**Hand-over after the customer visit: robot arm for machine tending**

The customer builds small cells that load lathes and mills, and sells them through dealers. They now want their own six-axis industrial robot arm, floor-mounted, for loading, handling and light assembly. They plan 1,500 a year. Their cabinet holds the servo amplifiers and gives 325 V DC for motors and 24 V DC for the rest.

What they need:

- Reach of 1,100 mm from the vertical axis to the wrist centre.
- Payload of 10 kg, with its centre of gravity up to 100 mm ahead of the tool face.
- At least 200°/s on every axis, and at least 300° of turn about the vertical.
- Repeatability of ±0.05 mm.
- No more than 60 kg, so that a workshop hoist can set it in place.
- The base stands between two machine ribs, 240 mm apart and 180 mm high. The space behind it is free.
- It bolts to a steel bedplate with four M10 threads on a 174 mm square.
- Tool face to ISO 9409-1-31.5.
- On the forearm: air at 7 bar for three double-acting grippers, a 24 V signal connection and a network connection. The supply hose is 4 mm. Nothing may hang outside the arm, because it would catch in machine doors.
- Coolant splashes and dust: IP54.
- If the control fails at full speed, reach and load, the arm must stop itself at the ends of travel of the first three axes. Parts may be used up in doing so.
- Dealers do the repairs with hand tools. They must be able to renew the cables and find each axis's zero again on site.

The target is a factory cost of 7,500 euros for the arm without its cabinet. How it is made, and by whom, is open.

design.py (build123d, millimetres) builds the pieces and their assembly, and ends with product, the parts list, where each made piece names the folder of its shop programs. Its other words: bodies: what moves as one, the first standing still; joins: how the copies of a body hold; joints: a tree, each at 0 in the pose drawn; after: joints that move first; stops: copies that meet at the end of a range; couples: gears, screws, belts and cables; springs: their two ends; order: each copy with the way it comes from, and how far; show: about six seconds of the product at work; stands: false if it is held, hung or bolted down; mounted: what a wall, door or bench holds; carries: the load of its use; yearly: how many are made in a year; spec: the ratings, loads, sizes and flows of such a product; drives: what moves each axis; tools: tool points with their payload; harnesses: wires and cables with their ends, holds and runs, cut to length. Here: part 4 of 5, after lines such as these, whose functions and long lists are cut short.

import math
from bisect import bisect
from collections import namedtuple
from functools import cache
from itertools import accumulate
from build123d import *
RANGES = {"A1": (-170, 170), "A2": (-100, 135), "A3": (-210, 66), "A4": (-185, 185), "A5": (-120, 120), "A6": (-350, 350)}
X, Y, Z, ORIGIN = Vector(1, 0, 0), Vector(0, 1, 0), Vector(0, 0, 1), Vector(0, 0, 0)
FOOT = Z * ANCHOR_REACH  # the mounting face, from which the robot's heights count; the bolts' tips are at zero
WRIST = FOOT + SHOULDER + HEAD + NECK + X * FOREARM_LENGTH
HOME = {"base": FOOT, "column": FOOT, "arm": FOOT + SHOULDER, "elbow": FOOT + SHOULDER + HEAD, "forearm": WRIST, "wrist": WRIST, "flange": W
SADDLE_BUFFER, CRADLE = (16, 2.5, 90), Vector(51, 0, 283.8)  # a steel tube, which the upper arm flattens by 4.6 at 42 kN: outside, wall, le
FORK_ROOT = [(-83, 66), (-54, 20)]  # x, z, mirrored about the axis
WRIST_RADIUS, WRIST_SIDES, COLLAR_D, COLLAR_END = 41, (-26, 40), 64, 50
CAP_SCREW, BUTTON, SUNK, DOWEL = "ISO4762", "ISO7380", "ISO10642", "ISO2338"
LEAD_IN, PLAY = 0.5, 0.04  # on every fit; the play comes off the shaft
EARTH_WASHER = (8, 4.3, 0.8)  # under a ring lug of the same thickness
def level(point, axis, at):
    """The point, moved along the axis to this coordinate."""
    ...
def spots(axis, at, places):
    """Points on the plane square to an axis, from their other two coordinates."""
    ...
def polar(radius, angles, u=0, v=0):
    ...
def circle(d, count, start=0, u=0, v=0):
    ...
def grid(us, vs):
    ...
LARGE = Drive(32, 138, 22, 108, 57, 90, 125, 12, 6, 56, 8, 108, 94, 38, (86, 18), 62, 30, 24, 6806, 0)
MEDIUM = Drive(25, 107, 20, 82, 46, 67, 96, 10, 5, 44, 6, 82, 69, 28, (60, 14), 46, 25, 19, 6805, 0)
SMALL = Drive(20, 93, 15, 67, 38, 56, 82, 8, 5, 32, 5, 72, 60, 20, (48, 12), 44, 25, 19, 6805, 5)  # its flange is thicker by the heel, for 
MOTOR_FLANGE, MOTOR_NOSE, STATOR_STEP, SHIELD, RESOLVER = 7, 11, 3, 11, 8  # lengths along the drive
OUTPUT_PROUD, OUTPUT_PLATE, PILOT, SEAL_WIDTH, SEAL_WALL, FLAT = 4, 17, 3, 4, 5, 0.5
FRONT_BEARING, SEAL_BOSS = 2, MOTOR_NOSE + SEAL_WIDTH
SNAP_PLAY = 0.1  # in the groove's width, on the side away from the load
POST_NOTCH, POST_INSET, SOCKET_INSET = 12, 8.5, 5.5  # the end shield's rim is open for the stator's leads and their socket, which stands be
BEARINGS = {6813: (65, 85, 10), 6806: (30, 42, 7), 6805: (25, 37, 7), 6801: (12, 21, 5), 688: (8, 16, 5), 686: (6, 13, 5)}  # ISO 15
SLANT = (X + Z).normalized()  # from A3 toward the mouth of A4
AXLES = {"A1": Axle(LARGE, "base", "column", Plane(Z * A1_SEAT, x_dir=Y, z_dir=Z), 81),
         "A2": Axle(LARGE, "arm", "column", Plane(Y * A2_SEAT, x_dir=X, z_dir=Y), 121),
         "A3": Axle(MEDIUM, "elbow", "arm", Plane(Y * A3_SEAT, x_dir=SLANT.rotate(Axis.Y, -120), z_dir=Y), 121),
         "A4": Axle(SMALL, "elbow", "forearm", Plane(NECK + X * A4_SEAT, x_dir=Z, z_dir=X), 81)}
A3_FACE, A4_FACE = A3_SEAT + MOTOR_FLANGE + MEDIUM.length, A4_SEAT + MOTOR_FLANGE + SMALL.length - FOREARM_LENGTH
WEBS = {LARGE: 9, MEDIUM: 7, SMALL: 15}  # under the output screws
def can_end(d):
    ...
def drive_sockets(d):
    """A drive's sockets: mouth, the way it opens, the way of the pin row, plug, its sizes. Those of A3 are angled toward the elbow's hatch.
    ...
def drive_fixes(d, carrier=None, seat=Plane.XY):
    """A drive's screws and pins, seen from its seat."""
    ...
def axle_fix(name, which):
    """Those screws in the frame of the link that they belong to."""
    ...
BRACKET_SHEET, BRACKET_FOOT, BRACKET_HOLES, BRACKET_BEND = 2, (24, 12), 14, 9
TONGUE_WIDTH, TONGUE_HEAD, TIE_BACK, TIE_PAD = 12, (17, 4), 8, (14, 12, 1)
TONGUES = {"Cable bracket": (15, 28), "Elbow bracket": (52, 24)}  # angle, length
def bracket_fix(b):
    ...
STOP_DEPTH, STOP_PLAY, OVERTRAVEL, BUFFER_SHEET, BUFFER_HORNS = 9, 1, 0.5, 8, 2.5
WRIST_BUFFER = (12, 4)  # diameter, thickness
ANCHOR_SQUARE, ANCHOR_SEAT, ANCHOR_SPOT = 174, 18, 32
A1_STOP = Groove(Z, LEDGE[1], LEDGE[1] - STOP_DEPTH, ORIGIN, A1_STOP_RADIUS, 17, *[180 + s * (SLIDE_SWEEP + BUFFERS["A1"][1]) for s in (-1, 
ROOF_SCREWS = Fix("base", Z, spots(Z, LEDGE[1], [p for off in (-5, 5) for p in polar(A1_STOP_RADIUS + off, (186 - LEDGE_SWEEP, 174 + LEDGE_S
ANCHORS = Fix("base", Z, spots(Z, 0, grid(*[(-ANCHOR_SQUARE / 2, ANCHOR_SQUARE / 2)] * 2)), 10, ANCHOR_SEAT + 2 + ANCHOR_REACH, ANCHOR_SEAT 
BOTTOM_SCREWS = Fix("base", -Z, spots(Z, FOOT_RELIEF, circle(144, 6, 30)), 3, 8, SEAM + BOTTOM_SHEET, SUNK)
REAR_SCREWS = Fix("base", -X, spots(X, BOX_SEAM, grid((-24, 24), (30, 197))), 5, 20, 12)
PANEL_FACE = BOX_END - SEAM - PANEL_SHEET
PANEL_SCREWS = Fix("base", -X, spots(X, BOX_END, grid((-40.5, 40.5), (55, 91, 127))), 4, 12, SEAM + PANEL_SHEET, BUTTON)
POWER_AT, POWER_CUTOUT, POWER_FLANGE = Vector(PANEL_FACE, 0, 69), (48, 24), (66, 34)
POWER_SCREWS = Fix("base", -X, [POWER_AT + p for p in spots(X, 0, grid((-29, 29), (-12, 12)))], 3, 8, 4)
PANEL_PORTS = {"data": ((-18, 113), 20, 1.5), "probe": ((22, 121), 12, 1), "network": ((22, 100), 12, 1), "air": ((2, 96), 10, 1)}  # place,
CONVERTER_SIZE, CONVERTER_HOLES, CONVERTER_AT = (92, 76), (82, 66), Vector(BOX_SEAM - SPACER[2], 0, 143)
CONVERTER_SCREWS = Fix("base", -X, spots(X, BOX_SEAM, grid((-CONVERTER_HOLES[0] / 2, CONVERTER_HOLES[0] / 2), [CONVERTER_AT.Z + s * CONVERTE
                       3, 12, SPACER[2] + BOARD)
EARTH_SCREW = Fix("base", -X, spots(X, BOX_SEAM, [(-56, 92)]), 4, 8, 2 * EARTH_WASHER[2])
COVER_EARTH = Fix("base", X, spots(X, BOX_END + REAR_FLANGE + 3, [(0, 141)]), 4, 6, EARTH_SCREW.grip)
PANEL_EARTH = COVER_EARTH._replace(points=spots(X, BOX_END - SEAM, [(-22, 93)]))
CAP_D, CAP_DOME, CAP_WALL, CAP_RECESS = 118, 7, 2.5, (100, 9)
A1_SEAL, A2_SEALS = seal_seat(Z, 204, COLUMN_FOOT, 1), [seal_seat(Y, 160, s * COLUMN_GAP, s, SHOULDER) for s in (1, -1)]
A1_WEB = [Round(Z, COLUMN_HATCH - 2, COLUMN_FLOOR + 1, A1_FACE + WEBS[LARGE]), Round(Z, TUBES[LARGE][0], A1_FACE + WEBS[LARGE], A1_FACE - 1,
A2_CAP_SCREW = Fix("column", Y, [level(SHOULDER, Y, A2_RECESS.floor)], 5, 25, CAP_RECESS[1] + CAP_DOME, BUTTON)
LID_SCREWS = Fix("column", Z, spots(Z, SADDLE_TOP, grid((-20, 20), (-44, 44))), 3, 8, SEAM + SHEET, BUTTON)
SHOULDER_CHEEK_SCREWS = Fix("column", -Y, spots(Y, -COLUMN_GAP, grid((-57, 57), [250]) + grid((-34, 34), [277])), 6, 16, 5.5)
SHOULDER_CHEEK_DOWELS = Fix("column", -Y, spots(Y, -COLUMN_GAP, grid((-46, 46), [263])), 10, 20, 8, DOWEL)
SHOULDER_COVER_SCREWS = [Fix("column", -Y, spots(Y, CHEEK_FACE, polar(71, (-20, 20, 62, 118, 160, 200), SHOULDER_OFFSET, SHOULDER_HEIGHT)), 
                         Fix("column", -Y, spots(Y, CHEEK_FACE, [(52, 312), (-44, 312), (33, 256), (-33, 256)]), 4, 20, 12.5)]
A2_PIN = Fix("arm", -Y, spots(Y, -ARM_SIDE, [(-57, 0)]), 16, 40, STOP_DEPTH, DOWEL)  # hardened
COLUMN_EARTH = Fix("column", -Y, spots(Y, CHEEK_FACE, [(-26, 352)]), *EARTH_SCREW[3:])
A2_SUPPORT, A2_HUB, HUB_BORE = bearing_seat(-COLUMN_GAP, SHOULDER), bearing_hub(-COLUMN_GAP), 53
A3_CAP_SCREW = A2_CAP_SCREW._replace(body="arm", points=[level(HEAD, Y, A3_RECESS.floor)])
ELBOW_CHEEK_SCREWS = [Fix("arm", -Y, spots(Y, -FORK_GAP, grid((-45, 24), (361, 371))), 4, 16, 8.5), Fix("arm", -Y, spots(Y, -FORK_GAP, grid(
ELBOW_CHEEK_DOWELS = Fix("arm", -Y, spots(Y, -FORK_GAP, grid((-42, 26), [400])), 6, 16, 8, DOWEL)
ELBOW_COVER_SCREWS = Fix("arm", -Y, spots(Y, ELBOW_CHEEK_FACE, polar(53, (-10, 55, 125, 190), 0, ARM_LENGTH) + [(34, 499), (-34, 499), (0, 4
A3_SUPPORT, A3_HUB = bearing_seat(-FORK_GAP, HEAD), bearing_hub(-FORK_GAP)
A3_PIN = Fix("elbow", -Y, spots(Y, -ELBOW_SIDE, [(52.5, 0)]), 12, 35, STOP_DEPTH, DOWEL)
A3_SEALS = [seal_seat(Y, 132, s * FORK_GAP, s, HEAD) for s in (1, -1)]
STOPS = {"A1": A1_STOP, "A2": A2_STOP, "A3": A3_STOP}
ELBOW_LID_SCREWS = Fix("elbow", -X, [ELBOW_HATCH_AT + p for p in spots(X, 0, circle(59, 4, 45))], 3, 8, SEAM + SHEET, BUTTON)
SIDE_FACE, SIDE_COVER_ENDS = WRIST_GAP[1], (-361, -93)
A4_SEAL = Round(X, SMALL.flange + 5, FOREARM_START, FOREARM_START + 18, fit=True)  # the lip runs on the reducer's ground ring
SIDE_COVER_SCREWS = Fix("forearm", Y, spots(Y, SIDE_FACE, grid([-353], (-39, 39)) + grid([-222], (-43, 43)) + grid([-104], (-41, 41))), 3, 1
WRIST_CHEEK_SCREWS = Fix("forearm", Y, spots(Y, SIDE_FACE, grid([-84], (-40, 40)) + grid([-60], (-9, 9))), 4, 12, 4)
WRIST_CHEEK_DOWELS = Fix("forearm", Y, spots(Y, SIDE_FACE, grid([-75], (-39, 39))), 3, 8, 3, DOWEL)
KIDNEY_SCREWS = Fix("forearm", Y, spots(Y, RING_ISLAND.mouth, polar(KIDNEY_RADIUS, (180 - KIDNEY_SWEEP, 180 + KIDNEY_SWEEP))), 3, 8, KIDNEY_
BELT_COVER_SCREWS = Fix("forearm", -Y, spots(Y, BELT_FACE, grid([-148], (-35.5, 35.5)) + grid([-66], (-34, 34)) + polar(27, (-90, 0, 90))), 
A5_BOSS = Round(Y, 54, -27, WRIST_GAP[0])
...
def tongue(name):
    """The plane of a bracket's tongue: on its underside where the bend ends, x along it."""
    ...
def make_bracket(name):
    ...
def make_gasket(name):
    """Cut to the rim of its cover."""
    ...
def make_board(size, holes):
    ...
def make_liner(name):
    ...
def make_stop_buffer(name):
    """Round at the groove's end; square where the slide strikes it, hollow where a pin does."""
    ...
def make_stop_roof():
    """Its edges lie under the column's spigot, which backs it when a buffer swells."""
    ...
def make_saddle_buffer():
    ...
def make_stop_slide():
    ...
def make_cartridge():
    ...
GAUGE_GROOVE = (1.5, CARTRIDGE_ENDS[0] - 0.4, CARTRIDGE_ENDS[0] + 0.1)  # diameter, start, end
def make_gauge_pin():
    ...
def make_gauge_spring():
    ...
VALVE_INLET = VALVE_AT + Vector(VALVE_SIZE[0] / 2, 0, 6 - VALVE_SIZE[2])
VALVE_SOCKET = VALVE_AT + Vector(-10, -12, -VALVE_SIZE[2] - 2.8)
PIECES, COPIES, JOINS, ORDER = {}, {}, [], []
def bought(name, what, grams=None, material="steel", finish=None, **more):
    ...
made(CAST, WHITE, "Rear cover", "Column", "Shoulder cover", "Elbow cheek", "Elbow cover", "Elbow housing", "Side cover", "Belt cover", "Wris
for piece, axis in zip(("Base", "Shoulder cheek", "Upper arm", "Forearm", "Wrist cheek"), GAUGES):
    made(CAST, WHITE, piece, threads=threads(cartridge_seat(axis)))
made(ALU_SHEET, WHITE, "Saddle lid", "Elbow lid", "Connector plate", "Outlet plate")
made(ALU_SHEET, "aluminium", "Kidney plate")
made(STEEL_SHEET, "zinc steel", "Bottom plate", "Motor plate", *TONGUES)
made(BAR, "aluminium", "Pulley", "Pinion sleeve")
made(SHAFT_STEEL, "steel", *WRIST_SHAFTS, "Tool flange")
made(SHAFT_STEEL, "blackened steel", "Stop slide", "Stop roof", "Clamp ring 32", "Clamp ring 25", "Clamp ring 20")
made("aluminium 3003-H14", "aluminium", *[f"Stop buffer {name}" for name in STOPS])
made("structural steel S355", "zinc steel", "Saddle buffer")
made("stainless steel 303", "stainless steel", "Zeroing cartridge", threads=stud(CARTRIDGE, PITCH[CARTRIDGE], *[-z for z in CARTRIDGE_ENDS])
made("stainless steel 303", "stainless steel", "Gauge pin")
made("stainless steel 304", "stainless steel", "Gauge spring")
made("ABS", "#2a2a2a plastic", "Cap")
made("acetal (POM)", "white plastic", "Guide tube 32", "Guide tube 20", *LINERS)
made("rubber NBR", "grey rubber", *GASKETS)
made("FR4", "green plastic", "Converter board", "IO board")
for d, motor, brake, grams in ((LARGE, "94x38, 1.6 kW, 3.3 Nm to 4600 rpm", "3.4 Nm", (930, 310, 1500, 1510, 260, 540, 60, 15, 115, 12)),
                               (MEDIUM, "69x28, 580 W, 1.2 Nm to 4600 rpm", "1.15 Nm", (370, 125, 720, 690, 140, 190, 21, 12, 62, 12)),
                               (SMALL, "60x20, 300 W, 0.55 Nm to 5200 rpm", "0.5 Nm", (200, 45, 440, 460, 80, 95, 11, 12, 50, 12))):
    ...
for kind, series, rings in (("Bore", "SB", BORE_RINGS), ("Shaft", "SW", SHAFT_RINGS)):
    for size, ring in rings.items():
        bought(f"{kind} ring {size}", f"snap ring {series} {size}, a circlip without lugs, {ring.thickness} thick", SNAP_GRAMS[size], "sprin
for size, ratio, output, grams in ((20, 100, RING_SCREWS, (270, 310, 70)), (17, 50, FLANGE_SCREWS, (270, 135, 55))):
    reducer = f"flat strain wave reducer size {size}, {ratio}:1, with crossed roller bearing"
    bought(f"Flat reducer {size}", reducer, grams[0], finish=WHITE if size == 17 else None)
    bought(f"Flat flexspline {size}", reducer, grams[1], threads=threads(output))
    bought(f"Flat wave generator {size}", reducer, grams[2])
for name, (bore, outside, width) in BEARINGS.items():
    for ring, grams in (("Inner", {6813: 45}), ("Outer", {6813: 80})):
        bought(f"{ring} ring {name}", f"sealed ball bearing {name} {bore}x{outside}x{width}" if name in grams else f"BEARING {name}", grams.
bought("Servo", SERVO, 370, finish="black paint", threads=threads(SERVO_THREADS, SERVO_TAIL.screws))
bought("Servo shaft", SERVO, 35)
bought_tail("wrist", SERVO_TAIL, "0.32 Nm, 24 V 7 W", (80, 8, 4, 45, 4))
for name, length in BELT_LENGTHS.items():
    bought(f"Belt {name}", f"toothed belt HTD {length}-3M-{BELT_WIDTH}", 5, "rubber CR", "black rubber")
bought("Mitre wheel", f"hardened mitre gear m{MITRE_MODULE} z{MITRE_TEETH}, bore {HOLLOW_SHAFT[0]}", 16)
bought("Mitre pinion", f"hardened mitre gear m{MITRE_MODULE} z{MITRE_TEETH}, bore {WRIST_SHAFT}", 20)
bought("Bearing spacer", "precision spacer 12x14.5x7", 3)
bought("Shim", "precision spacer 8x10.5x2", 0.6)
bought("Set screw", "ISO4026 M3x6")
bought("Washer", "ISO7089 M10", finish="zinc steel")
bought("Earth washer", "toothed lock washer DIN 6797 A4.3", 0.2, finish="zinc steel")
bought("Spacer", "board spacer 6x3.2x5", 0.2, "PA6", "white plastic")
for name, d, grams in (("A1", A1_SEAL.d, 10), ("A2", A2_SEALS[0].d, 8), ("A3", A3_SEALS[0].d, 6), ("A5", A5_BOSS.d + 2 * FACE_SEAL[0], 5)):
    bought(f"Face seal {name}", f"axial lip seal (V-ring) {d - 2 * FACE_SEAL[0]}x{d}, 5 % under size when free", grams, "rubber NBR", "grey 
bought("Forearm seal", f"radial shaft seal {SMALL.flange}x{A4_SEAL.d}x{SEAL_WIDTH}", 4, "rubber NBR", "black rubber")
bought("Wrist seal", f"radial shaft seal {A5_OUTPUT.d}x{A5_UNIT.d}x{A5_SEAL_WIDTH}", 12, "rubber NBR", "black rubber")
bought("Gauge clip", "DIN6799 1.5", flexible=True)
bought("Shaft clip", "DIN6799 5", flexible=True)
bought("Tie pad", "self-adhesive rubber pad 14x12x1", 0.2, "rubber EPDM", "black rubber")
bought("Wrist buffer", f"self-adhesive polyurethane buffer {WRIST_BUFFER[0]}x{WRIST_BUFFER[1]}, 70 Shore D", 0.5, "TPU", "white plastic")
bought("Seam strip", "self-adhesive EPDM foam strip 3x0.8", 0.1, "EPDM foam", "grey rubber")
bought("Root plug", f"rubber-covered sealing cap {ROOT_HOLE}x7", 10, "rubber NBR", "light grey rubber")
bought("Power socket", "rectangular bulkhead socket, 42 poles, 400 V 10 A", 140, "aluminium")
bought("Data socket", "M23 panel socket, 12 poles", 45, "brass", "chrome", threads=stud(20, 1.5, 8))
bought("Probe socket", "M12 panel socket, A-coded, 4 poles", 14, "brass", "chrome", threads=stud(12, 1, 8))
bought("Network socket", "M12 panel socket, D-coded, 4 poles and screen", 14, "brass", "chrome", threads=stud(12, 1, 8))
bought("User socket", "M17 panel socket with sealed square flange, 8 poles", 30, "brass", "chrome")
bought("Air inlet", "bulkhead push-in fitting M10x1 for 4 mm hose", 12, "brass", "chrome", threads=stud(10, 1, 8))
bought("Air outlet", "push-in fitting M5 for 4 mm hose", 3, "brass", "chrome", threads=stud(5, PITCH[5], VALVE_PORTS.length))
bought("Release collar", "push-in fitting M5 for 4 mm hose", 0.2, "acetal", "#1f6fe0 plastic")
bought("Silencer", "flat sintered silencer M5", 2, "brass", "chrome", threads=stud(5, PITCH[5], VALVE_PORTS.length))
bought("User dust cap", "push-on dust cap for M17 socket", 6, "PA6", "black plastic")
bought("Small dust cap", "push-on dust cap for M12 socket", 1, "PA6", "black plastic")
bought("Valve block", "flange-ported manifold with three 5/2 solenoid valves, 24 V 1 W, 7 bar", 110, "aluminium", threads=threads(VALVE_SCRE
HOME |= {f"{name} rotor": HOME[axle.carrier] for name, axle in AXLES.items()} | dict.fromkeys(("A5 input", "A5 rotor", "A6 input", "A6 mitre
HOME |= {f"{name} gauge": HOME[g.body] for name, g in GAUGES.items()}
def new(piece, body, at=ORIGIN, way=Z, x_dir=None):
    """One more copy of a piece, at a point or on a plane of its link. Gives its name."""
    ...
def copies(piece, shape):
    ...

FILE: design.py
class Bench:
    """The steps of one sub-assembly, or of the whole arm."""

    def __init__(self, first, name=None):
        self.name, self.steps = name, [] if name else ORDER
        self.steps.append({"put": [first] if isinstance(first, str) else first})

    def put(self, names, way, travel, into=None, join="press"):
        names = [names] if isinstance(names, str) else names
        self.steps.append({"put": names, "from": way, "travel": travel})
        JOINS.extend([name, into, join] for name in names[:1] if into)
        return names[0]

    def fasten(self, fix, travel=None, into=None):
        piece = {CAP_SCREW: "Screw M", BUTTON: "Button screw M", SUNK: "Sunk screw M", DOWEL: "Dowel "}[fix.kind] + f"{fix.size}x{fix.length}"
        bought(piece, f"{fix.kind} {piece.split()[-1]}", finish="steel" if fix.kind == DOWEL else "zinc steel")
        names = [new(piece, fix.body, p + fix.way * (fix.grip - fix.length * (fix.kind == DOWEL)), fix.way) for p in fix.points]
        JOINS.extend([name, into, "press"] for name in names if into)
        self.put(names, fix.way, travel or fix.length + 50)
        return names

    def stop_pin(self, fix, into, grams):
        pin, = self.fasten(fix, into=into)
        bought(pin[:-2], f"hardened dowel pin ISO 8734 {fix.size}x{fix.length}, m6, type A, 550 to 650 HV", grams)

    def earth(self, fix, travel=60):
        self.put(new("Earth washer", fix.body, fix.points[0], fix.way), fix.way, travel)
        return self.fasten(fix, travel)[0]

    def buffers(self, name, body, into):
        stop = STOPS[name]
        out, normal = stop.axis * outward(stop), across(stop.axis).z_dir
        for side, towards in zip((1, -1), spots(stop.axis, 0, polar(1, (stop.start, stop.end)))):
            self.put(new(f"Stop buffer {name}", body, level(stop.at, stop.axis, stop.floor) + out * BUFFER_SHEET / 2, normal * side, towards), out, 40, into, "glue")

    def face_seal(self, name, body, seat, into):
        out = seat.axis * outward(seat)
        self.put(new(f"Face seal {name}", body, level(seat.at, seat.axis, seat.floor), out), out, 40, into)

    def cartridge(self, name):
        g, moving = GAUGES[name], f"{name} gauge"
        seat = Plane(g.at, x_dir=Z, z_dir=g.way)
        c = GAUGE_SETS[name] = {"cartridge": new("Zeroing cartridge", g.body, seat)}
        unit = Bench(c["cartridge"], f"{name} cartridge")
        c["spring"] = unit.put(new("Gauge spring", g.body, seat.offset(GAUGE_SPRING[0])), g.way, 20)
        c["pin"] = unit.put(new("Gauge pin", moving, seat), g.way, 25)
        c["clip"] = unit.put(new("Gauge clip", moving, seat.offset(GAUGE_GROOVE[1])), Z, 12, c["pin"], "snap")
        self.put(unit.done(), g.way, 60)  # screwed in to its gap, where threadlocker holds it

    def bearing(self, name, outer_body, inner_body, place, way, travel, housing=None, join="press"):
        """Puts a bearing in, fast in its housing if one is named, and gives the inner ring's name."""
        inner = new(f"Inner ring {name}", inner_body, Plane(place.origin + HOME[outer_body] - HOME[inner_body], x_dir=place.x_dir, z_dir=place.z_dir))
        self.put([new(f"Outer ring {name}", outer_body, place), inner], way, travel, housing, join)
        return inner

    def support(self, name, outer_body, inner_body, shoulder, hub):
        """Presses a support bearing on its hub, up to the shoulder."""
        place = Plane(HOME[inner_body] - HOME[outer_body] + Y * shoulder, z_dir=-Y)
        JOINS.append([self.bearing(name, outer_body, inner_body, place, -Y, 30), hub, "press"])

    def tail(self, c, size, fixed, spun, seat, screws, shaft):
        """The brake on its pilot, and the resolver on the brake's."""
        for body, pieces in ((fixed, ("Brake", "Resolver")), (spun, ("Brake hub", "Brake disc", "Resolver rotor"))):
            c |= {piece: new(f"{piece} {size}", body, seat) for piece in pieces}
        self.put(c["Brake hub"], -seat.z_dir, 40, shaft, "glue")  # the flat carries the torque; the compound cures before the brake goes on
        self.put([c["Brake"], c["Brake disc"]], -seat.z_dir, 40)
        self.put([c["Resolver rotor"], c["Resolver"]], -seat.z_dir, 30, shaft, "glue")
        self.fasten(screws)

    def output(self, name, travel=None, path=None):
        d, fix = AXLES[name].drive, axle_fix(name, "output")
        middle = sum(fix.points, ORIGIN) / len(fix.points)
        ring = new(f"Clamp ring {d.size}", fix.body, middle + fix.way * WEBS[d], fix.way, AXLES[name].seat.x_dir)
        self.steps.append({"put": [ring], "path": path or [fix.way * (travel or 40)]})
        self.fasten(fix, travel)

    def bracket(self, name, path=None, travel=60):
        b = BRACKETS[name]
        HOLDERS[name] = new("Elbow bracket" if name in ("head", "elbow") else "Cable bracket", b.body, b.at, b.way, b.along)
        padded, seat = Bench(HOLDERS[name], f"{name} bracket"), tie_seat(name)
        padded.put(new("Tie pad", b.body, seat), seat.z_dir, 20, HOLDERS[name], "glue")
        self.steps.append({"put": [padded.done()], "path": path or [b.way * travel]})
        self.fasten(bracket_fix(b), travel)

    def cover(self, name, body, gasket, *fixes):
        if gasket:
            self.put(new(gasket, body), fixes[0].way, 100)
        self.put(name if name.startswith("@") else new(name, body), fixes[0].way, 100)
        for fix in fixes:
            self.fasten(fix, 90)

    def board(self, piece, fix, at, x_dir):
        self.put([new("Spacer", fix.body, p, fix.way) for p in fix.points], fix.way, 110)
        self.put(new(piece, fix.body, at, fix.way, x_dir), fix.way, 110)
        self.fasten(fix, 110)

    def done(self):
        ORDER.append({"group": self.name, "steps": self.steps})
        return "@" + self.name


HOLDERS, GAUGE_SETS = {}, {}


def tie_seat(name):
    """Where the harness is tied on a bracket's tongue, in the frame of its link."""
    b, kind = BRACKETS[name], HOLDERS[name][:-2]
    return Plane(Plane(b.at, x_dir=b.along, z_dir=b.way).location * tongue(kind)[0].location * Pos(TONGUES[kind][1] - TIE_BACK, 0, BRACKET_SHEET))


def build_drive(name):
    """Motor, brake, resolver and reducer of one of the four large axes. Gives its group, and keeps the names of its copies in UNITS."""
    d, carrier, driven, seat, _ = AXLES[name]
    up, fixes, spun = seat.z_dir, drive_fixes(d, carrier, seat), f"{name} rotor"
    c = {piece: new(f"{piece} {d.size}", body, seat) for body, pieces in (
        (carrier, ("Motor housing", "Stator", "End shield", "Reducer")), (spun, ("Rotor shaft", "Rotor", "Wave generator"))) for piece in pieces}
    c["Output"] = new(f"Circular spline {d.size}", driven, seat.origin + HOME[carrier] - HOME[driven], up, seat.x_dir)
    rotor = Bench(c["Rotor shaft"], f"{name} rotor set")
    rotor.put(c["Rotor"], -up, 80, c["Rotor shaft"], "glue")
    gear = Bench([c["Output"], c["Reducer"]], f"{name} gear set")
    gear.fasten(axle_fix(name, "dowel"), into=c["Output"])  # on an anvil that stands in the empty flexspline
    drive = Bench(c["Motor housing"], f"{name} drive")
    front = drive.bearing(d.bearing, carrier, spun, seat.offset(FRONT_BEARING), -up, 60, c["Motor housing"])
    drive.put(new(f"Bore ring {BEARINGS[d.bearing][1]}", carrier, seat.offset(bore_groove(d)[1])), -up, 60, c["Motor housing"], "snap")
    drive.put(c["Stator"], -up, 60, c["Motor housing"])  # into the warmed housing
    drive.fasten(fixes["stator"], into=c["Motor housing"])
    drive.put(rotor.done(), -up, 120)
    drive.put(new(f"Shaft ring {d.shaft}", spun, seat.offset(shaft_groove(d)[1] + SNAP_PLAY)), up, 50, c["Rotor shaft"], "snap")
    back = seat.offset(can_end(d) - BEARINGS[d.bearing][2])
    rear = drive.bearing(d.bearing, carrier, spun, back, -up, 50)
    drive.put(new(f"Wave spring {d.bearing}", carrier, back.origin, -up), -up, 50)
    drive.put(c["End shield"], -up, 50)
    drive.fasten(fixes["shield"])
    c["Earth"] = drive.earth(fixes["earth"])
    drive.tail(c, d.size, carrier, spun, seat, fixes["brake"], c["Rotor shaft"])
    drive.put(new(f"Shaft seal {d.shaft}", carrier, seat.offset(MOTOR_NOSE)), up, 50, c["Motor housing"])
    drive.put(new(f"O-ring {d.size}", carrier, seat.offset(MOTOR_FLANGE + 0.6)), up, 50)
    drive.put(c["Wave generator"], up, 60, c["Rotor shaft"], "glue")  # the flat carries the torque
    drive.put(gear.done(), up, 60)
    drive.fasten(fixes["unit"], 100)
    JOINS.extend([ring, c["Rotor shaft"], "press"] for ring in (front, rear))
    UNITS[name] = c
    return drive.done()


UNITS = {}


def mount_drive(bench, name):
    bench.put(build_drive(name), AXLES[name].seat.z_dir, 160)
    bench.fasten(axle_fix(name, "housing"), 100)


def build_wrist():
    """The wrist body with both reducers, the mitre gears and the tool flange."""
    across_wrist, along_wrist = Plane(ORIGIN, x_dir=X, z_dir=-Y), Plane(ORIGIN, x_dir=(-Y).rotate(Axis.X, 180 / MITRE_TEETH), z_dir=X)
    pinion = Bench(new("Pinion shaft", "A6 input", along_wrist), "pinion set")  # it stands on the anvil, and each bearing is pressed on by its inner ring
    rings = [pinion.bearing(688, "wrist", "A6 input", along_wrist.offset(PINION_BEARINGS[1]), -X, 40)]
    pinion.put(new("Pinion sleeve", "wrist", along_wrist), -X, 40)
    rings.append(pinion.bearing(688, "wrist", "A6 input", along_wrist.offset(PINION_BEARINGS[0]), -X, 30))
    pinion.put(new("Shim", "A6 input", along_wrist.offset(MITRE_DISTANCE)), -X, 20)
    pinion.put(new("Mitre pinion", "A6 input", along_wrist), -X, 20, "Pinion shaft-1", "glue")
    JOINS.extend([ring, "Pinion shaft-1", "press"] for ring in rings)

    tilt = Bench(new("Wrist shaft", "A5 input", across_wrist), "tilt set")
    tilt.put([new("Flat wave generator 20", "A5 input", across_wrist), new("Flat reducer 20", "wrist"), new("Flat flexspline 20", "forearm")], Y, 40, "Wrist shaft-1", "glue")
    tip = tilt.bearing(686, "forearm", "A5 input", Plane(Y * A5_TIP.floor, z_dir=Y), Y, 20, "Flat flexspline 20-1", "glue")
    tilt.put(new("Shaft clip", "A5 input", Y * A5_OUTPUT.mouth, Y, X), X, 50, "Wrist shaft-1", "snap")

    wheel = Bench(new("Hollow shaft", "A6 mitre", across_wrist), "wheel set")
    outer = wheel.bearing(688, "A6 mitre", "A5 input", Plane(Y * (BELT_LANES["A6"] - PULLEY_WIDTH), z_dir=Y), -Y, 20, "Hollow shaft-1", "glue")
    JOINS.extend([ring, "Wrist shaft-1", "press"] for ring in (tip, outer))

    gear = Bench([new("Flat flexspline 17", "flange"), new("Flat reducer 17", "wrist")], "A6 gear set")
    gear.fasten(FLANGE_DOWEL, into="Flat flexspline 17-1")

    wrist = Bench(new("Wrist body", "wrist"), "wrist set")
    wrist.support(6806, "forearm", "wrist", A5_BOSS.mouth, "Wrist body-1")
    rings = [wrist.bearing(6801, "wrist", "A6 mitre", across_wrist.offset(MITRE_DISTANCE), -Y, 30, "Wrist body-1", "glue")]
    wrist.put(new("Bearing spacer", "A6 mitre", across_wrist.offset(MITRE_DISTANCE + 5)), -Y, 30)
    rings.append(wrist.bearing(6801, "wrist", "A6 mitre", across_wrist.offset(-WRIST_HUB[0].mouth - 5), -Y, 30, "Wrist body-1", "glue"))
    JOINS.extend([ring, "Hollow shaft-1", "press"] for ring in rings)
    wrist.put(wheel.done(), -Y, 50)
    wrist.put(new("Mitre wheel", "A6 mitre", across_wrist), Y, 80, "Hollow shaft-1", "glue")
    wrist.put(pinion.done(), X, 60)
    JOINS.append(["Pinion sleeve-1", "Wrist body-1", "glue"])
    wrist.put(new("Flat wave generator 17", "A6 input", along_wrist), X, 30, "Pinion shaft-1", "glue")
    wrist.put(gear.done(), X, 30)
    wrist.fasten(A6_UNIT_SCREWS)
    wrist.cover("Tool flange", "flange", None, FLANGE_SCREWS)
    wrist.put(tilt.done(), Y, 110)
    wrist.fasten(A5_UNIT_SCREWS)
    wrist.put(new("Wrist seal", "wrist", Y * (WRIST_SIDES[1] - LEAD_IN), -Y), Y, 30, "Wrist body-1")
    return wrist.done()


def build_servo(name):
    seat, spun = Plane(MOTOR_AT[name], x_dir=X, z_dir=-Y), f"{name} rotor"
    c = UNITS[name] = {"Stator": new("Servo", "forearm", seat), "Rotor": new("Servo shaft", spun, seat)}
    servo = Bench([c["Stator"], c["Rotor"]], f"{name} drive")
    screws = SERVO_TAIL.screws._replace(body="forearm", way=Y, points=[seat.from_local_coords(p) for p in SERVO_TAIL.screws.points])
    servo.tail(c, "wrist", "forearm", spun, seat, screws, c["Rotor"])
    return servo.done()


def fit_pulley(bench, body, place):
    name = new("Pulley", body, place)
    pulley = Bench(name, f"{body} pulley")
    pulley.put(new("Set screw", body, place.from_local_coords((WRIST_SHAFT / 2 - FLAT + 6, 0, PULLEY_SET)), X), X, 20)
    bench.put(pulley.done(), -Y, 40)
    return name


def build_belt_drive(bench, name):
    """Pulleys and belt of one wrist axis. The driver's flange lies outside, the other inside."""
    lane = BELT_LANES[name]
    UNITS[name]["driver"] = fit_pulley(bench, f"{name} rotor", Plane(level(MOTOR_AT[name], Y, lane - PULLEY_WIDTH), x_dir=X, z_dir=Y))
    UNITS[name]["driven"] = fit_pulley(bench, "A5 input", Plane(Y * lane, x_dir=X, z_dir=-Y)) if name == "A5" else "Hollow shaft-1"
    bench.steps.append({"put": [new(f"Belt {name}", "forearm", Vector(MOTOR_AT[name].X / 2, lane - PULLEY_WIDTH / 2, 0), -Y, X)], "in_place": "wound"})  # an endless belt, slipped on and tensioned in the motor plate's slots


def build_outlets():
    top = Bench(new("Outlet plate", "forearm"), "outlet set")
    top.put(new("Outlet gasket", "forearm"), -Z, 20)
    top.put(new("Valve block", "forearm"), -Z, 20)
    top.fasten(VALVE_SCREWS)
    for at in AIR_OUTLETS:
        top.put([new("Air outlet", "forearm", at), new("Release collar", "forearm", at + Z * AIR_HEIGHT)], Z, 30)
    top.put(new("Silencer", "forearm", EXHAUST_AT), Z, 30)
    top.put([new("User socket", "forearm", USER_AT), new("Network socket", "forearm", NETWORK_AT)], Z, 30)
    top.fasten(USER_SCREWS)
    top.put(new("User dust cap", "forearm", USER_AT + Z * 20), Z, 30, "User socket-1")
    top.put(new("Small dust cap", "forearm", NETWORK_AT + Z * 14), Z, 40, "Network socket-1")
    return top.done()


def build_panel():
    plate = Bench(new("Connector plate", "base"), "panel set")
    plate.put(new("Power socket", "base", POWER_AT, -X, Y), -X, 30)
    plate.fasten(POWER_SCREWS)
    pieces = ("Data socket", "Probe socket", "Network socket", "Air inlet")
    plate.put([new(piece, "base", Vector(PANEL_FACE, *place), -X) for piece, (place, _, _) in zip(pieces, PANEL_PORTS.values())], -X, 40)
    UNITS["panel earth"] = plate.earth(PANEL_EARTH)
    return plate.done()


def build_cheek(piece, body, axis, seal, *brackets):
    cheek = Bench(new(piece, body), f"{piece.lower()} set")
    cheek.buffers(axis, body, f"{piece}-1")
    cheek.face_seal(axis, body, seal, f"{piece}-1")
    for bracket in brackets:
        cheek.bracket(bracket)
    return cheek.done()

def build_arm():
    line = Bench(new("Base", "base"))
    line.put([new("Washer", "base", p + Z * ANCHOR_SEAT) for p in ANCHORS.points], Z, 220)
    UNITS["anchors"] = line.fasten(ANCHORS, 240)
    PIECES[UNITS["anchors"][0][:-2]]["hosted"] = True  # they go into the bedplate
    line.buffers("A1", "base", "Base-1")
    line.put(new("Stop slide", "base", Z * A1_STOP.floor, Z, -X), Z, 40)
    line.cover("Stop roof", "base", None, ROOF_SCREWS)
    mount_drive(line, "A1")
    line.board("Converter board", CONVERTER_SCREWS, CONVERTER_AT, -Y)
    UNITS["earth"] = line.earth(EARTH_SCREW)

    column = Bench(new("Column", "column"), "column set")
    column.face_seal("A1", "column", A1_SEAL, "Column-1")
    column.face_seal("A2", "column", A2_SEALS[0], "Column-1")
    column.put(new("Guide tube 32", "column", Z * A1_WEB[0].floor), -Z, 40, "Column-1")
    line.put(column.done(), Z, 160)
    line.output("A1", 300)
    line.cartridge("A1")
    line.put(new("Saddle gasket", "column"), Z, 220)
    line.put(new("Saddle lid", "column"), Z, 220)
    line.fasten(LID_SCREWS, 220)
    line.put(new("Saddle buffer", "column", CRADLE, Y), SLANT, 40, "Column-1", "glue")

    arm = Bench(new("Upper arm", "arm"), "arm set")
    arm.stop_pin(A2_PIN, "Upper arm-1", 62)
    arm.support(6813, "column", "arm", A2_HUB[0].floor, "Upper arm-1")
    arm.put(new("Shoulder liner", "arm"), -Y, 40, "Upper arm-1")
    arm.face_seal("A3", "arm", A3_SEALS[0], "Upper arm-1")
    arm.bracket("foot", [Y * 10, Z * -55, Y * 170], 180)
    mount_drive(arm, "A2")
    line.put(arm.done(), -Y, 260)
    line.output("A2")
    line.fasten(SHOULDER_CHEEK_DOWELS, into="Column-1")
    line.cover(build_cheek("Shoulder cheek", "column", "A2", A2_SEALS[1], "column", "cheek"), "column", None, SHOULDER_CHEEK_SCREWS)
    line.cartridge("A2")
    UNITS["column earth"] = line.earth(COLUMN_EARTH)

    elbow = Bench(new("Elbow housing", "elbow"), "elbow set")
    elbow.stop_pin(A3_PIN, "Elbow housing-1", 31)
    elbow.fasten(axle_fix("A4", "heel"), into="Elbow housing-1")
    elbow.support(6813, "arm", "elbow", A3_HUB[0].floor, "Elbow housing-1")
    elbow.put(new("Elbow liner", "elbow"), -Y, 40, "Elbow housing-1")
    elbow.bracket("elbow", [Y * 8, SLANT * -45, Y * 150], 160)
    mount_drive(elbow, "A3")
    line.put(elbow.done(), -Y, 220)
    line.output("A3")
    line.fasten(ELBOW_CHEEK_DOWELS, into="Upper arm-1")
    line.cover(build_cheek("Elbow cheek", "arm", "A3", A3_SEALS[1], "head"), "arm", None, *ELBOW_CHEEK_SCREWS)
    line.cartridge("A3")
    mount_drive(line, "A4")

    forearm = Bench(new("Forearm", "forearm"), "forearm set")
    forearm.put(new("Forearm seal", "forearm", X * A4_SEAL.floor, -X), -X, 40, "Forearm-1")
    forearm.put(new("Guide tube 20", "forearm", X * (A4_FACE + WEBS[SMALL]), X), -X, 70, "Forearm-1")
    line.put(forearm.done(), X, 120)
    line.output("A4", 420, [X * 15, Y * 120])
    line.cartridge("A4")
    line.put(new("Root plug", "forearm", X * (FORK_ROOT[1][0] - 1), X), X, 120, "Forearm-1")
    line.bracket("forearm", travel=120)
    UNITS["forearm earth"] = line.earth(FOREARM_EARTH, 110)
    line.put([new("Motor plate", "forearm", at, -Y, X) for at in MOTOR_AT.values()], -Y, 40)
    line.fasten(TENSION_SCREWS)
    for name in MOTOR_AT:
        line.put(build_servo(name), Y, 120)
        line.fasten(SERVO_SCREWS[name])
    line.put(new("Face seal A5", "forearm", Y * A5_BOSS.floor, Y), Y, 100, "Forearm-1")
    line.put(build_wrist(), Y, 130)
    line.fasten(WRIST_CHEEK_DOWELS, into="Forearm-1")
    line.cover("Wrist cheek", "forearm", None, WRIST_CHEEK_SCREWS, RING_SCREWS)
    line.cover("Kidney plate", "forearm", None, KIDNEY_SCREWS)
    line.cartridge("A5")
    (x0, z0), (x1, z1) = FORK_ROOT
    for s in (1, -1):
        off = Vector(z0 - z1, 0, s * (x1 - x0)).normalized()
        line.put(new("Wrist buffer", "forearm", Vector(x1 + (x0 - x1) / 5, 0, s * (z1 + (z0 - z1) / 5)) + off * WRIST_BUFFER[1], off), Z * s, 50, "Forearm-1", "glue")
    build_belt_drive(line, "A6")
    build_belt_drive(line, "A5")
    line.board("IO board", IO_SCREWS, IO_AT, X)
    line.cover(build_outlets(), "forearm", None, OUTLET_SCREWS)

    bottom = Bench(new("Bottom plate", "base"), "bottom set")
    bottom.bracket("base")
    line.cover(bottom.done(), "base", "Bottom gasket", BOTTOM_SCREWS)
    rear = Bench(new("Rear cover", "base"), "rear set")
    UNITS["cover earth"] = rear.earth(COVER_EARTH, 80)
    line.cover(rear.done(), "base", "Rear gasket", REAR_SCREWS)
    line.cover(build_panel(), "base", "Panel gasket", PANEL_SCREWS)
    line.cover("Shoulder cover", "column", "Shoulder gasket", *SHOULDER_COVER_SCREWS)
    line.cover("Elbow cover", "arm", "Elbow gasket", ELBOW_COVER_SCREWS)
    line.cover("Elbow lid", "elbow", "Hatch gasket", ELBOW_LID_SCREWS)
    line.put(new("Seam strip", "forearm", Vector(SIDE_COVER_ENDS[1], SIDE_FACE, 0), Vector(-1, 0.03, 0), Z), -X, 20, "Wrist cheek-1", "glue")
    line.cover("Side cover", "forearm", "Side gasket", SIDE_COVER_SCREWS)
    line.cover("Belt cover", "forearm", "Belt gasket", BELT_COVER_SCREWS)
    for fix in (A2_CAP_SCREW, A3_CAP_SCREW):
        line.put(new("Cap", fix.body, fix.points[0] + Y * CAP_RECESS[1], Y), Y, 40)
        line.fasten(fix)


build_arm()


# ================================================================ wiring
DATA_NETS, PROBE_NETS, BUS_NETS = ("+24V_IN", "GND", "LINK_A", "LINK_B"), ("+24V_PROBE", "GND", "PROBE_1", "PROBE_2"), ("+24V_BUS", "GND", "BUS_A", "BUS_B", "SCREEN")
VALVE_NETS, TOOL_NETS = ("+24V_BUS", "VALVE_1", "VALVE_2", "VALVE_3"), ("+24V_TOOL", "GND", "IN_1", "IN_2", "IN_3", "IN_4", "OUT_1", "GND")
NETWORK_NETS, NETWORK_PINS = ("TD_P", "TD_N", "RD_P", "RD_N", "SCREEN"), (1, 3, 2, 4, 5)  # M12, D-coded: one pair on 1 and 3, one on 2 and 4; 5 is the shell
COLOURS = ("white", "brown", "green", "yellow", "grey", "pink", "blue", "red")  # DIN 47100, pair by pair
MOTOR_WIRES = {"A1": (20, 4.8), "A2": (20, 4.8), "A3": (22, 1.7), "A4": (24, 1), "A5": (26, 0.6), "A6": (26, 0.6)}  # AWG, amps
EARTH_WIRES = {"earth": "1.5 mm2", "panel_earth": "AWG18 PTFE flex 600 V", "cover_earth": "AWG18 PTFE flex 600 V", "column_earth": "AWG20 PTFE flex 600 V",
               "forearm_earth": "AWG18 PTFE flex 600 V"}  # the longest has 0.05 ohm


def resolver_nets(axis):
    return "EXC_P", "EXC_N", *[f"{winding}_{axis}_{side}" for winding in ("SIN", "COS") for side in "PN"], f"TEMP_{axis}", "GND", "SCREEN"


def motor_frame(name):
    """A motor's own frame in the product, and its sockets."""
    if name in MOTOR_AT:
        return Plane(WRIST + MOTOR_AT[name], x_dir=X, z_dir=-Y), servo_sockets()
    a = AXLES[name]
    return Plane(HOME[a.carrier] + a.seat.origin, x_dir=a.seat.x_dir, z_dir=a.seat.z_dir), drive_sockets(a.drive)


def motor_ends(names, *roles):
    ends = {}
    for name in names:
        frame, sockets = motor_frame(name)
        for role in roles:
            mouth, *ways, plug_name, _ = sockets[role]
            out, row = (frame.from_local_coords(way) - frame.origin for way in ways)
            ends[f"{name}_{role}"] = {"on": UNITS[name].get(role.title(), UNITS[name]["Stator"]), "by": plug_name, "at": frame.from_local_coords(mouth), "out": out,
                                      "row": row, "after": PLUGGED[name], "fitted_in_place": True, "keyed": "by label and lead length"}
    return ends


def contacts(on, at, out, places):
    """The contacts behind a socket."""
    return {"on": on, "by": "solder",
            "at": at, "out": out, "pins": {str(k): at + p for k, p in enumerate(spots(out * sum(out), 0, places), 1)}}


def lug(screw, fix, out):
    return {"on": screw, "by": "ring M4", "at": HOME[fix.body] + fix.points[0] + fix.way * EARTH_WASHER[2], "out": out, "row": fix.way}


def beside_socket(d, behind):
    return Vector(d.can / 2 - SOCKET_INSET, 4.25, can_end(d) - SHIELD - behind)


def earth_lead(name):
    """From the earth pin of a frameless motor's socket to its end shield, and so to the link."""
    d, carrier, _, seat, _ = AXLES[name]
    pin = HOME[carrier] + seat.from_local_coords(beside_socket(d, 6))
    return {"name": f"{name} earth", "after": UNITS[name]["Resolver"],
            "ends": {"pin": {"on": UNITS[name]["Stator"], "by": "solder", "at": pin, "out": seat.y_dir},
                     "lug": lug(UNITS[name]["Earth"], axle_fix(name, "earth"), seat.x_dir)},
            "runs": [["pin", {LARGE: 66, MEDIUM: 44, SMALL: 35}[d], "lug"]], "wires": [["PE", "pin.1", "lug.1", "AWG20 PTFE flex 600 V green-yellow", 0]]}


def sensor_lead(name):
    """From the sensor in a winding to two pins of its resolver's socket."""
    frame, sockets = motor_frame(name)
    mouth, out, row, _, size = sockets["resolver"]
    d = AXLES[name].drive if name in AXLES else None
    start = beside_socket(d, 3) if d else Vector(12, SERVO_SQUARE / 2, 6 - SERVO_LENGTH)
    ends = {"winding": (UNITS[name]["Stator"], start, Y, X), "socket": (UNITS[name]["Resolver"], mouth - out * 2 + row * (size[0] / 2 + 0.7), row, row.cross(out))}
    return {"name": f"{name} sensor", "after": UNITS[name]["Resolver"],
            "ends": {end: {"on": on, "by": "lead" if end == "winding" else "solder", "at": frame.from_local_coords(at), "pitch": 1.5,
                           "out": frame.from_local_coords(way) - frame.origin, "row": frame.from_local_coords(side) - frame.origin} for end, (on, at, way, side) in ends.items()},
            "runs": [["winding", {LARGE: 70, MEDIUM: 52}.get(d, 42), "socket"]],
            "wires": [[net, f"winding.{k}", f"socket.{k}", f"AWG28 PTFE 600 V {colour}", 0.002] for k, (net, colour) in enumerate(zip(resolver_nets(name)[6:], COLOURS[6:]), 1)]}


def behind_panel(port):
    return FOOT + Vector(PANEL_FACE + 8, *PANEL_PORTS[port][0])


def board_end(board, k):
    return {"board": f"{board} board-1", "ref": f"J{k}", "fitted_in_place": True, "keyed": "by label and lead length"}


def ties(side, **bundles):
    """On each tongue the power wires lie on one side and the signals on the other."""
    def tie(name, bundle):
        seat = tie_seat(name)
        at = seat.from_local_coords((0, side * TIE_SIDES[name] * bundle / 2, TIE_PAD[2] + bundle / 2))
        return {"tie": HOLDERS[name], "at": HOME[BRACKETS[name].body] + at, "along": seat.x_dir, "after": TIED[name]}

    return {name: tie(name, bundle) for name, bundle in bundles.items()}


def screened(*runs):
    return [{"via": run, "cover": "grey braid"} for run in runs]


def straight_wires(start, end, nets, amps=0.3):
    return [[net, f"{start}.{k}", f"{end}.{k}", f"AWG26 {colour}", amps] for k, (net, colour) in enumerate(zip(nets, COLOURS), 1)]


def power_wires():
    wires = []
    for name, (awg, amps) in MOTOR_WIRES.items():
        wires += [[f"{name}_{phase}", f"{name}_motor.{k}", f"AWG{awg} PTFE flex 600 V {colour}", amps] for k, (phase, colour) in enumerate(zip("UVW", ("black", "brown", "grey")), 1)]
        wires += [["PE", f"{name}_motor.4", f"AWG{awg} PTFE flex 600 V green-yellow", 0]]
        wires += [[f"{name}_BRAKE_{pole}", f"{name}_brake.{k}", f"AWG26 PTFE flex 600 V {colour}", 0.35] for k, (pole, colour) in enumerate(zip("PN", ("red", "blue")), 1)]
    wires += [["PE", f"{end}.1", f"{size} green-yellow", 0] for end, size in EARTH_WIRES.items()]
    return [[net, f"power.{k}", *rest] for k, (net, *rest) in enumerate(wires, 1)]


def signal_wires():
    """Twisted pairs without a jacket, and the drain wires of their screen."""
    lines = [(f"{name}_input", f"{name}_resolver", resolver_nets(name)[:-1], range(1, 9), 28, 0.1) for name in RANGES]
    lines += [("bus", "io", BUS_NETS, range(1, 6), 26, 0.5), ("network", "tool_network", NETWORK_NETS, NETWORK_PINS, 28, 0.1)]
    return [[net, f"{start}.{k}", f"{end}.{k}", *((f"AWG{awg} PTFE flex black", 0) if net == "SCREEN" else (f"AWG{awg} PTFE flex twisted pair {colour}", amps))]
            for start, end, nets, pins, awg, amps in lines for k, net, colour in zip(pins, nets, COLOURS)]


def parted(wires, joints):
    """The wires up to the plug pairs at the shoulder, and from there on."""
    below, above, pins = [], [], dict.fromkeys(joints, 0)
    for net, start, end, *kind in wires:
        joint = next((name for name, j in joints.items() if end.startswith(j.serves)), None)
        if joint:
            pins[joint] += 1
            above.append([net, f"{joint}.{pins[joint]}", end, *kind])
        below.append([net, start, above[-1][1] if joint else end, *kind])
    return below, above


def joint_ends(joints, out, other):
    return {name: {"by": j.plug, "at": j.at, "out": out, "row": Y, "body": "column", "mates": f"{other}.{name}", "after": TIED["cheek"], "fitted_in_place": True}
            for name, j in joints.items()}


def breakout(at, along):
    return {"at": at, "along": along}


# Supplies, drivers and inputs. The controller stands in its own cabinet; its stop button cuts the servo amplifiers and drops the brakes.
#   325 V     six servo amplifiers, 4.8 / 4.8 / 1.7 / 1 / 0.6 / 0.6 A and 2.5 times that at peak > power socket > U, V, W and earth of motors A1 to A6
#   24 V      six brake outputs, 0.35 A each > power socket > brakes A1 to A6
#   24 V      1 A drawn > data socket > three fuses on the converter board: 0.5 A for its own logic, 0.1 A for the probe, 0.75 A for the bus to the I/O board
#   7 V 8 kHz the converter board's amplifier > screened pairs > resolvers; sine, cosine and winding temperature come back; RS-485 to the data socket
#   24 V      the I/O board's protected switches > three valves of 1 W; its 0.3 A limiter > the tool socket with one output and four inputs
#   Earth     power socket > own screws on connector plate, rear cover, base, column and forearm, and through the motors to upper arm and elbow
#   Screen    a wide knitted copper sleeve round all signals > drain wires > the boards' mounting pads and the network sockets' shells
#   Network and air pass from the base's panel to the forearm.
# The wiring parts at plug pairs under the shoulder cover: the bolted cheek goes on over the base's tails, through its window, and the arm's, through its bore.
# The base's half is drawn up through A1 before the saddle is shut, and the arm's into each link before that link's drive goes in;
# the ties are closed through the open drive seats, and the drives of A2 and A4 are plugged on their long leads just outside them.
# No jacketed cable crosses a joint. The greased single wires and pairs lie loose, untwisted at the middle of the travel.
# They fill 35 % of the guide tubes, or 48 % with each pair counted as a round of two diameters.
# They bear 2,000 degrees a metre and more, and meet 1,000 at A1, 900 at A4 and less than 1,800 in the hubs of A2 and A3.
# Where the loops of A2 and A3 brush their covers, a wide braid keeps the power wires from chafing.
PLUGGED = {"A1": "@A1 cartridge", "A2": "@A2 drive", "A3": "@elbow cheek set", "A4": "@A4 drive", "A5": "@A5 drive", "A6": "@A6 drive"}
TIED = {"base": "@bottom set", "column": "@A2 cartridge", "cheek": "@A2 cartridge", "foot": "@foot bracket", "head": "@head bracket", "elbow": "@elbow cheek set",
        "forearm": "@forearm bracket"}
TIE_SIDES = {"base": 1, "column": 1, "cheek": 1, "foot": -1, "head": 1, "elbow": -1, "forearm": 1}
ARM_AXES = list(RANGES)[1:]
Inline = namedtuple("Inline", "plug at serves")
POWER_JOINTS = {"arm_joint": Inline("Micro-Fit 2x6", (12, -95, 366), ("A2", "A3")), "wrist_joint": Inline("Micro-Fit 2x10", (-11, -102, 366), ("A4", "A5", "A6", "forearm")),
                "air_joint": Inline("fitting", (12, -111, 366), ())}  # a push-in union
SIGNAL_JOINTS = {"arm_joint": Inline("DF11 2x12", (-3, -102, 366), ("A2", "A3", "A4")), "wrist_joint": Inline("DF11 2x13", (4, -102, 366), ("A5", "A6", "io", "tool"))}
POWER_WIRES, SIGNAL_WIRES = parted(power_wires(), POWER_JOINTS), parted(signal_wires(), SIGNAL_JOINTS)
HARNESSES = [
    {"name": "Base power", "after": "@A1 cartridge",
     "ends": {**motor_ends(["A1"], "motor", "brake"), **joint_ends(POWER_JOINTS, Z, "Arm power"),
              "power": contacts("Power socket-1", FOOT + POWER_AT + X * 10, X, grid(range(-20, 21, 4), range(-6, 7, 4))[:len(power_wires())]),
              "air": {"on": "Air inlet-1", "by": "fitting", "at": behind_panel("air"), "out": X},
              "earth": lug(UNITS["earth"], EARTH_SCREW, -Z), "column_earth": lug(UNITS["column earth"], COLUMN_EARTH, Z),
              "panel_earth": lug(UNITS["panel earth"], PANEL_EARTH, Y), "cover_earth": lug(UNITS["cover earth"], COVER_EARTH, -Y)},
     "holds": {**ties(1, base=8.6, column=8.6), "box": breakout((-115, -4, 58), (1, 0, -0.5)), "tails": breakout((-29, -97, 385), Z)},
     "runs": [["power", 180, "box"], ["air", 185, "box"], ["earth", 125, (-188, -35, 72), "box"], ["power", 55, "panel_earth"], ["power", 130, "cover_earth"],
              ["box", 155, (-30, 44, 56), "A1_motor"], ["box", 175, (-20, 34, 50), "A1_brake"],
              ["box", 75, "base", 418, (-28, -4, 26), (-8, -2, 44), (-2, 0, 68), (-2, 0, 110), (-3, -2, 242), (-8, -25, 269), (-14, -70, 273), (-22, -95, 292), "column", 57, "tails"],
              ["tails", 45, (-28, -90, 400), "column_earth"], *[["tails", length, (-18, -99, 404), name] for name, length in zip(POWER_JOINTS, (80, 60, 85))]],
     "wires": POWER_WIRES[0], "cables": [{"kind": "PU hose", "d": 4, "from": "air", "to": "air_joint"}]},
    {"name": "Base signals", "after": "@A1 cartridge",
     "ends": {**motor_ends(["A1"], "resolver"), **joint_ends(SIGNAL_JOINTS, Z, "Arm signals"),
              **{f"{name}_input": board_end("Converter", k) for k, name in enumerate(RANGES, 1)}, "bus": board_end("Converter", 9),
              "network": contacts("Network socket-2", behind_panel("network"), X, [*circle(5, 4), (3.5, 3.5)])},
     "holds": {**ties(-1, base=7.3, column=7.3), "box": breakout((-115, 6, 58), (1, 0, -0.5)), "rack": breakout((-212, 8, 96), Z), "tails": breakout((-23, -104, 385), Z)},
     "runs": screened(*[[f"{name}_input", length, "rack"] for name, length in zip(RANGES, (41, 37, 52, 60, 58, 72))], ["bus", 82, "rack"],
                      ["rack", 110, "box"], ["network", 190, "box"], ["box", 140, (-30, 24, 50), "A1_resolver"],
                      ["box", 75, "base", 418, (-12, 4, 32), (1, 4, 64), (4, 2, 242), (2, -25, 269), (-5, -70, 273), (-13, -95, 292), "column", 58, "tails"],
                      *[["tails", length, (-12, -104, 398), name] for name, length in zip(SIGNAL_JOINTS, (55, 60))]),
     "wires": SIGNAL_WIRES[0]},
    {"name": "Arm power", "after": "@foot bracket",
     "ends": {**motor_ends(ARM_AXES, "motor", "brake"), **joint_ends(POWER_JOINTS, -Z, "Base power"), "forearm_earth": lug(UNITS["forearm earth"], FOREARM_EARTH, X),
              "valve_air": {"on": "Valve block-1", "by": "fitting", "at": WRIST + VALVE_INLET, "out": X}},
     "holds": {**ties(1, cheek=8.4, foot=8.4, head=7.7, elbow=7.7, forearm=6.4), "tails": breakout((-3, -101, 322), -Z), "shoulder": breakout((21, -33, 520), Z)},
     "runs": [*[[name, length, "tails"] for name, length in zip(POWER_JOINTS, (42, 39, 53))],
              ["tails", 75, (11, -95, 300), "cheek"], ["foot", 43, "shoulder"],
              {"via": ["cheek", 250, (42, -110, 378), (52, -108, 418), (34, -88, 424), (22, -66, 402), (21, -44, 432), "foot"], "cover": "braid"},
              {"via": ["shoulder", 235, (30, -10, 565), (40, -25, 490), (70, -40, 440), "A2_motor"], "cover": "braid"},
              ["shoulder", 225, (30, -15, 565), (40, -35, 490), "A2_brake"],
              {"via": ["shoulder", 315, (10, -15, 650), (12, -35, 775), "head"], "cover": "braid"},
              {"via": ["head", 264, (15, -76, 835), (18, -86, 890), (21, -100, 950), (21, -75, 974), (28, -47, 982), (47, -41, 998), "elbow"], "cover": "braid"},
              ["elbow", 150, (30, -12, 1030), (-25, -14, 1005), "A3_motor"], ["elbow", 175, (30, -16, 1030), (-32, -18, 995), "A3_brake"],
              *[["elbow", 150, (45, 15, 1025), (45, 0, 1042), f"A4_{role}"] for role in ("motor", "brake")],
              ["elbow", 374, (76, -3, 1005), (100, 0, 1005), (200, 0, 1006), (240, -4, 990), (280, 18, 992), (320, 5, 1010), "forearm"],
              ["forearm", 68, "valve_air"], ["forearm", 60, "forearm_earth"], ["forearm", 65, "A6_motor"], ["forearm", 85, "A6_brake"],
              ["forearm", 115, (405, -8, 978), "A5_motor"], ["forearm", 130, (405, 17, 970), "A5_brake"]],
     "wires": POWER_WIRES[1], "cables": [{"kind": "PU hose", "d": 4, "from": "air_joint", "to": "valve_air"}]},
    {"name": "Arm signals", "after": "@foot bracket",
     "ends": {**motor_ends(ARM_AXES, "resolver"), **joint_ends(SIGNAL_JOINTS, -Z, "Base signals"), "io": board_end("IO", 1),
              "tool_network": contacts("Network socket-1", WRIST + NETWORK_AT - Z * 8, -Z, [*circle(5, 4), (3.5, 3.5)])},
     "holds": {**ties(-1, cheek=7.3, foot=7.3, head=6.8, elbow=6.8, forearm=5.5), "tails": breakout((6, -101, 322), -Z), "shoulder": breakout((30, -33, 520), Z)},
     "runs": screened(*[[name, 43, "tails"] for name in SIGNAL_JOINTS],
                      ["tails", 80, (21, -101, 298), "cheek", 240, (48, -106, 376), (56, -102, 410), (40, -86, 416), (29, -66, 402), (29, -44, 432), "foot", 43, "shoulder"],
                      ["shoulder", 235, (30, 0, 560), (40, -15, 490), (48, -46, 440), "A2_resolver"],
                      ["shoulder", 315, (19, -15, 650), (20, -35, 775), "head",
                       270, (23, -76, 835), (26, -86, 890), (29, -100, 950), (29, -75, 970), (34, -47, 976), (52, -41, 993), "elbow"],
                      ["elbow", 140, (35, -20, 1025), (0, -40, 1000), "A3_resolver"], ["elbow", 150, (50, 15, 1020), (40, 0, 1032), "A4_resolver"],
                      ["elbow", 340, (76, -3, 1003), (100, 0, 1004), (200, 0, 1004), (290, 10, 1008), "forearm"],
                      ["forearm", 200, (375, 5, 985), (330, 15, 980), "io"], ["forearm", 60, "tool_network"],
                      ["forearm", 100, "A6_resolver"], ["forearm", 135, (405, -10, 1032), "A5_resolver"]),
     "wires": SIGNAL_WIRES[1]},
    *[{"name": port.title(), "after": "IO board-1", "ends": {"board": board_end("Converter", k), "socket": contacts(on, behind_panel(port), X, circle(5, 4))},
       "runs": [{"via": ["board", 120, "socket"], "cover": "twisted"}], "wires": straight_wires("board", "socket", nets, amps)}
      for port, k, on, nets, amps in (("data", 7, "Data socket-1", DATA_NETS, 1), ("probe", 8, "Probe socket-1", PROBE_NETS, 0.1))],
    *map(earth_lead, AXLES), *map(sensor_lead, RANGES),
    {"name": "Valves", "after": "@outlet set", "ends": {"board": board_end("IO", 2), "valves": {"on": "Valve block-1", "by": "JST PH 4", "at": WRIST + VALVE_SOCKET, "out": -X, "row": Y}},
     "runs": [["board", 110, "valves"]], "wires": straight_wires("board", "valves", VALVE_NETS)},
    {"name": "Tool", "after": "@outlet set", "ends": {"board": board_end("IO", 3), "socket": contacts("User socket-1", WRIST + USER_AT - Z * 8, -Z, circle(9, 8))},
     "runs": [["board", 120, "socket"]], "wires": straight_wires("board", "socket", TOOL_NETS)}]

if __name__ == "__main__":
    assembly = Compound(children=[
        *copies("Base", make_base()),  # Base
        *copies("Rear cover", make_rear_cover()),  # Rear cover
        *copies("Shoulder cheek", make_shoulder_cheek()),  # Shoulder cheek
        *copies("Shoulder cover", make_shoulder_cover()),  # Shoulder cover
        *copies("Elbow cheek", make_elbow_cheek()),  # Elbow cheek
        *copies("Elbow cover", make_elbow_cover()),  # Elbow cover
        *copies("Forearm", make_forearm()),  # Forearm
        *copies("Side cover", make_side_cover()),  # Side cover
        *copies("Belt cover", make_belt_cover()),  # Belt cover
        *copies("Wrist body", make_wrist_body()),  # Wrist body
        *copies("Column", make_column()),  # Column

        *copies("Upper arm", make_upper_arm()),  # Upper arm
        *copies("Elbow housing", make_elbow_housing()),  # Elbow housing
        *copies("Wrist cheek", make_wrist_cheek()),  # Wrist cheek
        *copies("Saddle lid", make_saddle_lid()),  # Saddle lid
        *copies("Elbow lid", make_elbow_lid()),  # Elbow lid
        *copies("Connector plate", make_connector_plate()),  # Connector plate
        *copies("Outlet plate", make_outlet_plate()),  # Outlet plate
        *copies("Kidney plate", make_kidney_plate()),  # Kidney plate
        *copies("Bottom plate", make_bottom_plate()),  # Bottom plate
        *copies("Motor plate", make_motor_plate()),  # Motor plate
        *copies("Cable bracket", make_bracket("Cable bracket")),  # Cable bracket
        *copies("Elbow bracket", make_bracket("Elbow bracket")),  # Elbow bracket
        *copies("Pulley", make_pulley()),  # Pulley
        *copies("Pinion sleeve", make_pinion_sleeve()),  # Pinion sleeve
        *copies("Wrist shaft", make_shaft("Wrist shaft")),  # Wrist shaft
        *copies("Hollow shaft", make_shaft("Hollow shaft")),  # Hollow shaft
        *copies("Pinion shaft", make_shaft("Pinion shaft")),  # Pinion shaft
        *copies("Tool flange", make_tool_flange()),  # Tool flange
        *copies("Zeroing cartridge", make_cartridge()),  # Zeroing cartridge
        *copies("Gauge pin", make_gauge_pin()),  # Gauge pin
        *copies("Gauge spring", make_gauge_spring()),  # Gauge spring
        *copies("Stop slide", make_stop_slide()),  # Stop slide
        *copies("Stop roof", make_stop_roof()),  # Stop roof
        *copies("Saddle buffer", make_saddle_buffer()),  # Saddle buffer
        *copies("Stop buffer A1", make_stop_buffer("A1")),  # Stop buffer A1
        *copies("Stop buffer A2", make_stop_buffer("A2")),  # Stop buffer A2
        *copies("Stop buffer A3", make_stop_buffer("A3")),  # Stop buffer A3
        *copies("Clamp ring 32", make_clamp_ring(LARGE)),  # Clamp ring 32
        *copies("Clamp ring 25", make_clamp_ring(MEDIUM)),  # Clamp ring 25
        *copies("Clamp ring 20", make_clamp_ring(SMALL)),  # Clamp ring 20
        *copies("Shoulder liner", make_liner("Shoulder liner")),  # Shoulder liner
        *copies("Elbow liner", make_liner("Elbow liner")),  # Elbow liner
        *copies("Cap", make_cap()),  # Cap
        *copies("Guide tube 32", make_guide_tube(LARGE)),  # Guide tube 32
        *copies("Guide tube 20", make_guide_tube(SMALL)),  # Guide tube 20
        *copies("Rear gasket", make_gasket("Rear gasket")),  # Rear gasket
        *copies("Panel gasket", make_gasket("Panel gasket")),  # Panel gasket
        *copies("Shoulder gasket", make_gasket("Shoulder gasket")),  # Shoulder gasket
        *copies("Elbow gasket", make_gasket("Elbow gasket")),  # Elbow gasket
        *copies("Side gasket", make_gasket("Side gasket")),  # Side gasket
        *copies("Belt gasket", make_gasket("Belt gasket")),  # Belt gasket
        *copies("Bottom gasket", make_gasket("Bottom gasket")),  # Bottom gasket
        *copies("Saddle gasket", make_gasket("Saddle gasket")),  # Saddle gasket
        *copies("Hatch gasket", make_gasket("Hatch gasket")),  # Hatch gasket
        *copies("Outlet gasket", make_gasket("Outlet gasket")),  # Outlet gasket
        *copies("Converter board", make_board(CONVERTER_SIZE, CONVERTER_HOLES)),  # Converter board
        *copies("IO board", make_board(IO_SIZE, IO_HOLES)),  # IO board
        *copies("Motor housing 32", make_motor_housing(LARGE)),  # Motor housing 32
        *copies("End shield 32", make_end_shield(LARGE)),  # End shield 32
        *copies("Rotor shaft 32", make_rotor_shaft(LARGE)),  # Rotor shaft 32
        *copies("Stator 32", make_stator(LARGE)),  # Stator 32
        *copies("Rotor 32", make_rotor(LARGE)),  # Rotor 32
